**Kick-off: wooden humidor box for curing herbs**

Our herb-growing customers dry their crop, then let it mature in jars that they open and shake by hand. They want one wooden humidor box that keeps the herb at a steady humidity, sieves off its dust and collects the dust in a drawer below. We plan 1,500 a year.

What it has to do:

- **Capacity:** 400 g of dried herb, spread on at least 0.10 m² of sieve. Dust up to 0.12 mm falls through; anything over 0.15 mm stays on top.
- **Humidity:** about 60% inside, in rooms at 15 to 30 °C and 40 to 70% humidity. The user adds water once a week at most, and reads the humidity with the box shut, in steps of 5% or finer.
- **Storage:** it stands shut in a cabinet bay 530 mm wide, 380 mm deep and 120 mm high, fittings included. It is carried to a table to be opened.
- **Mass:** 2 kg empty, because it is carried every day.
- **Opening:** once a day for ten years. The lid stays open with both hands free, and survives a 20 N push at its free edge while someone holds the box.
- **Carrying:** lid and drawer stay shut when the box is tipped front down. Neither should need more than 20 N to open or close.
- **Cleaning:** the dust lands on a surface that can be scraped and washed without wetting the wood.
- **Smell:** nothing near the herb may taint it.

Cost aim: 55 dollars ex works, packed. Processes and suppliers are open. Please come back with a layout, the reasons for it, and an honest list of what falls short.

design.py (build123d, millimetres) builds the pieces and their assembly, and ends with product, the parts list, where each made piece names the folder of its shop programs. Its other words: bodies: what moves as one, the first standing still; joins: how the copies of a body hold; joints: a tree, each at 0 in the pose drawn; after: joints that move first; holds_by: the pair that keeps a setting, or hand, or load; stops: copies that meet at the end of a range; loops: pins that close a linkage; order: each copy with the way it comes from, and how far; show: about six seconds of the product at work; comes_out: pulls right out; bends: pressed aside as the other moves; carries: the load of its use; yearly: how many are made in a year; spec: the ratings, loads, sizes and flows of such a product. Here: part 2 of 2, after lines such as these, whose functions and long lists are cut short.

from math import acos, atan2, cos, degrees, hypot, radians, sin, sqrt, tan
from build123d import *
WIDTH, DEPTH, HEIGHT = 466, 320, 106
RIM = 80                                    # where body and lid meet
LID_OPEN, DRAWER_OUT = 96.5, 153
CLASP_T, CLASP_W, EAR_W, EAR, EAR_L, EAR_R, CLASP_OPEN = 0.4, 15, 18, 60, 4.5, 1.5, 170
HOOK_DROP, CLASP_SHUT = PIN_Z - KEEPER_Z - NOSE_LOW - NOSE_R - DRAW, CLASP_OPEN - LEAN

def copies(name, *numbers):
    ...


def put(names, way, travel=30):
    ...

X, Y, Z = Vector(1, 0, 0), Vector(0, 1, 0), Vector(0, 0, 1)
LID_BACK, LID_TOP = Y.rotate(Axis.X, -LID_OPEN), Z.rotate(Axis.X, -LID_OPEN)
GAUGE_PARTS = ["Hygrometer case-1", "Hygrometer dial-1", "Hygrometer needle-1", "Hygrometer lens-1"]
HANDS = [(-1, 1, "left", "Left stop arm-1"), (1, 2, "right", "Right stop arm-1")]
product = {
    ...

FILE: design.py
    "stops": [
        {"joint": "lid", "at": LID_OPEN, "between": ["Lid front rail-1", "Front wall-1"]},
        {"joint": "drawer", "at": DRAWER_OUT, "between": ["Drawer front-1", "Left wall-1"]},
        {"joint": "dust plate", "at": 0, "between": ["Dust plate-1", "Drawer front rail-1"]},
        *[{"joint": joint, "at": at, "between": [f"{joint.capitalize()}-1", "Drawer back rail-1"]} for joint in ("plate lock", "drawer stop") for at in (0, 90)],
        {"joint": "sieve", "at": 0, "between": ["Short strip-1", "Ledge-1"]},
        *[stop for s, n, hand, arm in HANDS for stop in (
            {"joint": "lid", "at": 0, "between": [f"Upper arm-{n}", arm]},
            {"joint": f"{hand} clasp", "at": CLASP_OPEN - 180, "between": [f"Clasp-{n}", f"Latch screw-{2 * n + 1}"]},
            {"joint": f"{hand} clasp", "at": CLASP_SHUT, "between": [f"Clasp-{n}", f"Keeper-{n}"]})],
    ],
    "bends": [[f"Clasp-{n}", f"Keeper-{n}"] for n in (1, 2)],
    "order": [
        {"put": ["Back wall-1"]}, put(copies("Catch magnet", 5, 6), -Y), put("Left wall-1", -X), put("Right wall-1", X), put("Ledge-1", X), put("Ledge-2", -X),
        put("Front wall-1", -Y), put("Long ledge-1", Y), put("Long ledge-2", -Y), put("Bottom-1", -Z),
        put(copies("Catch magnet"), -Z), put(copies("Keeper"), -Y), put(copies("Latch screw"), -Y),
        {"group": "hygrometer", "steps": [{"put": GAUGE_PARTS}, put("Sealing ring-1", Y)]}, put("@hygrometer", -Y),
        {"group": "lid", "steps": [
            {"put": ["Lid back rail-1"]}, put("Lid left rail-1", -X), put("Lid right rail-1", X), put("Lid front rail-1", -LID_BACK),
            put("Lid panel-1", LID_TOP), put(copies("Long lip"), -LID_TOP), put(copies("Short lip"), -LID_TOP), put(copies("Humidifier magnet"), -LID_TOP),
            *[put([f"Clasp plate-{n}", f"Clasp-{n}", f"Clasp pin-{n}"], -LID_BACK) for n in (1, 2)], put(copies("Latch screw", 3, 4, 5, 6), -LID_BACK),
            *[put([f"Hinge leaf-{n}", f"Hinge flap-{n}"], LID_BACK) for n in (1, 2)], put(copies("Hinge screw", *range(7, 13)), LID_BACK)]},
        put("@lid", Y), put(copies("Hinge screw", *range(1, 7)), Y),
        *[step for s, n, hand, arm in HANDS for step in (
            put(copies("Stay bush", n, n + 2), s * X), put([arm, f"Upper arm-{n}", f"Knee rivet-{n}"], s * X), put(copies("Stay screw", n, n + 2), s * X))],
        {"group": "drawer", "steps": [
            {"put": ["Drawer front-1"]}, put("Drawer front rail-1", Y), put(copies("Drawer screw", 3, 4), Y),
            put(copies("Catch magnet", 3, 4), Z), put(copies("Knob"), -Y), put(copies("Drawer screw"), -Y),
            put(copies("Drawer side"), Y), put("Drawer back rail-1", Y), put(copies("Catch magnet", 7, 8), Y), put(copies("Felt pad"), -Z),
            put("Drawer floor-1", -Z), put("Drawer stop-1", -Y), put("Hinge screw-14", -Y),
            put("Dust plate-1", Y, DEPTH), put("Plate lock-1", Y), put("Hinge screw-13", Y)]},
        put("@drawer", -Y, DEPTH - DRAWER_OUT),
        {"group": "sieve", "steps": [
            {"put": copies("Sieve short rail")}, put(copies("Sieve long rail"), Z), put(copies("Sieve grip"), Z), put("Mesh-1", -Z),
            put(copies("Long strip"), -Z), put(copies("Short strip"), -Z)]},
        put("@sieve", Z, RIM),
        *[put([f"Humidifier cup-{n}", f"Sponge-{n}", f"Humidifier cover-{n}"], -LID_TOP) for n in (1, 2)],
    ],
    "show": [
        {"move": {"drawer stop": 90}, "seconds": 0.6},
        {"move": {"drawer": DRAWER_OUT}, "seconds": 1.3},
        {"move": {"lid": LID_OPEN}, "seconds": 1.8},
        {"move": {"left clasp": CLASP_SHUT, "right clasp": CLASP_SHUT}, "seconds": 0.8},
        {"move": {"needle": 120}, "seconds": 1.6},
    ],
    "carries": [{"on": ["Mesh-1"], "newtons": 5}],
    "spec": {"size": [WIDTH, None, None], "grams": 2000},
}
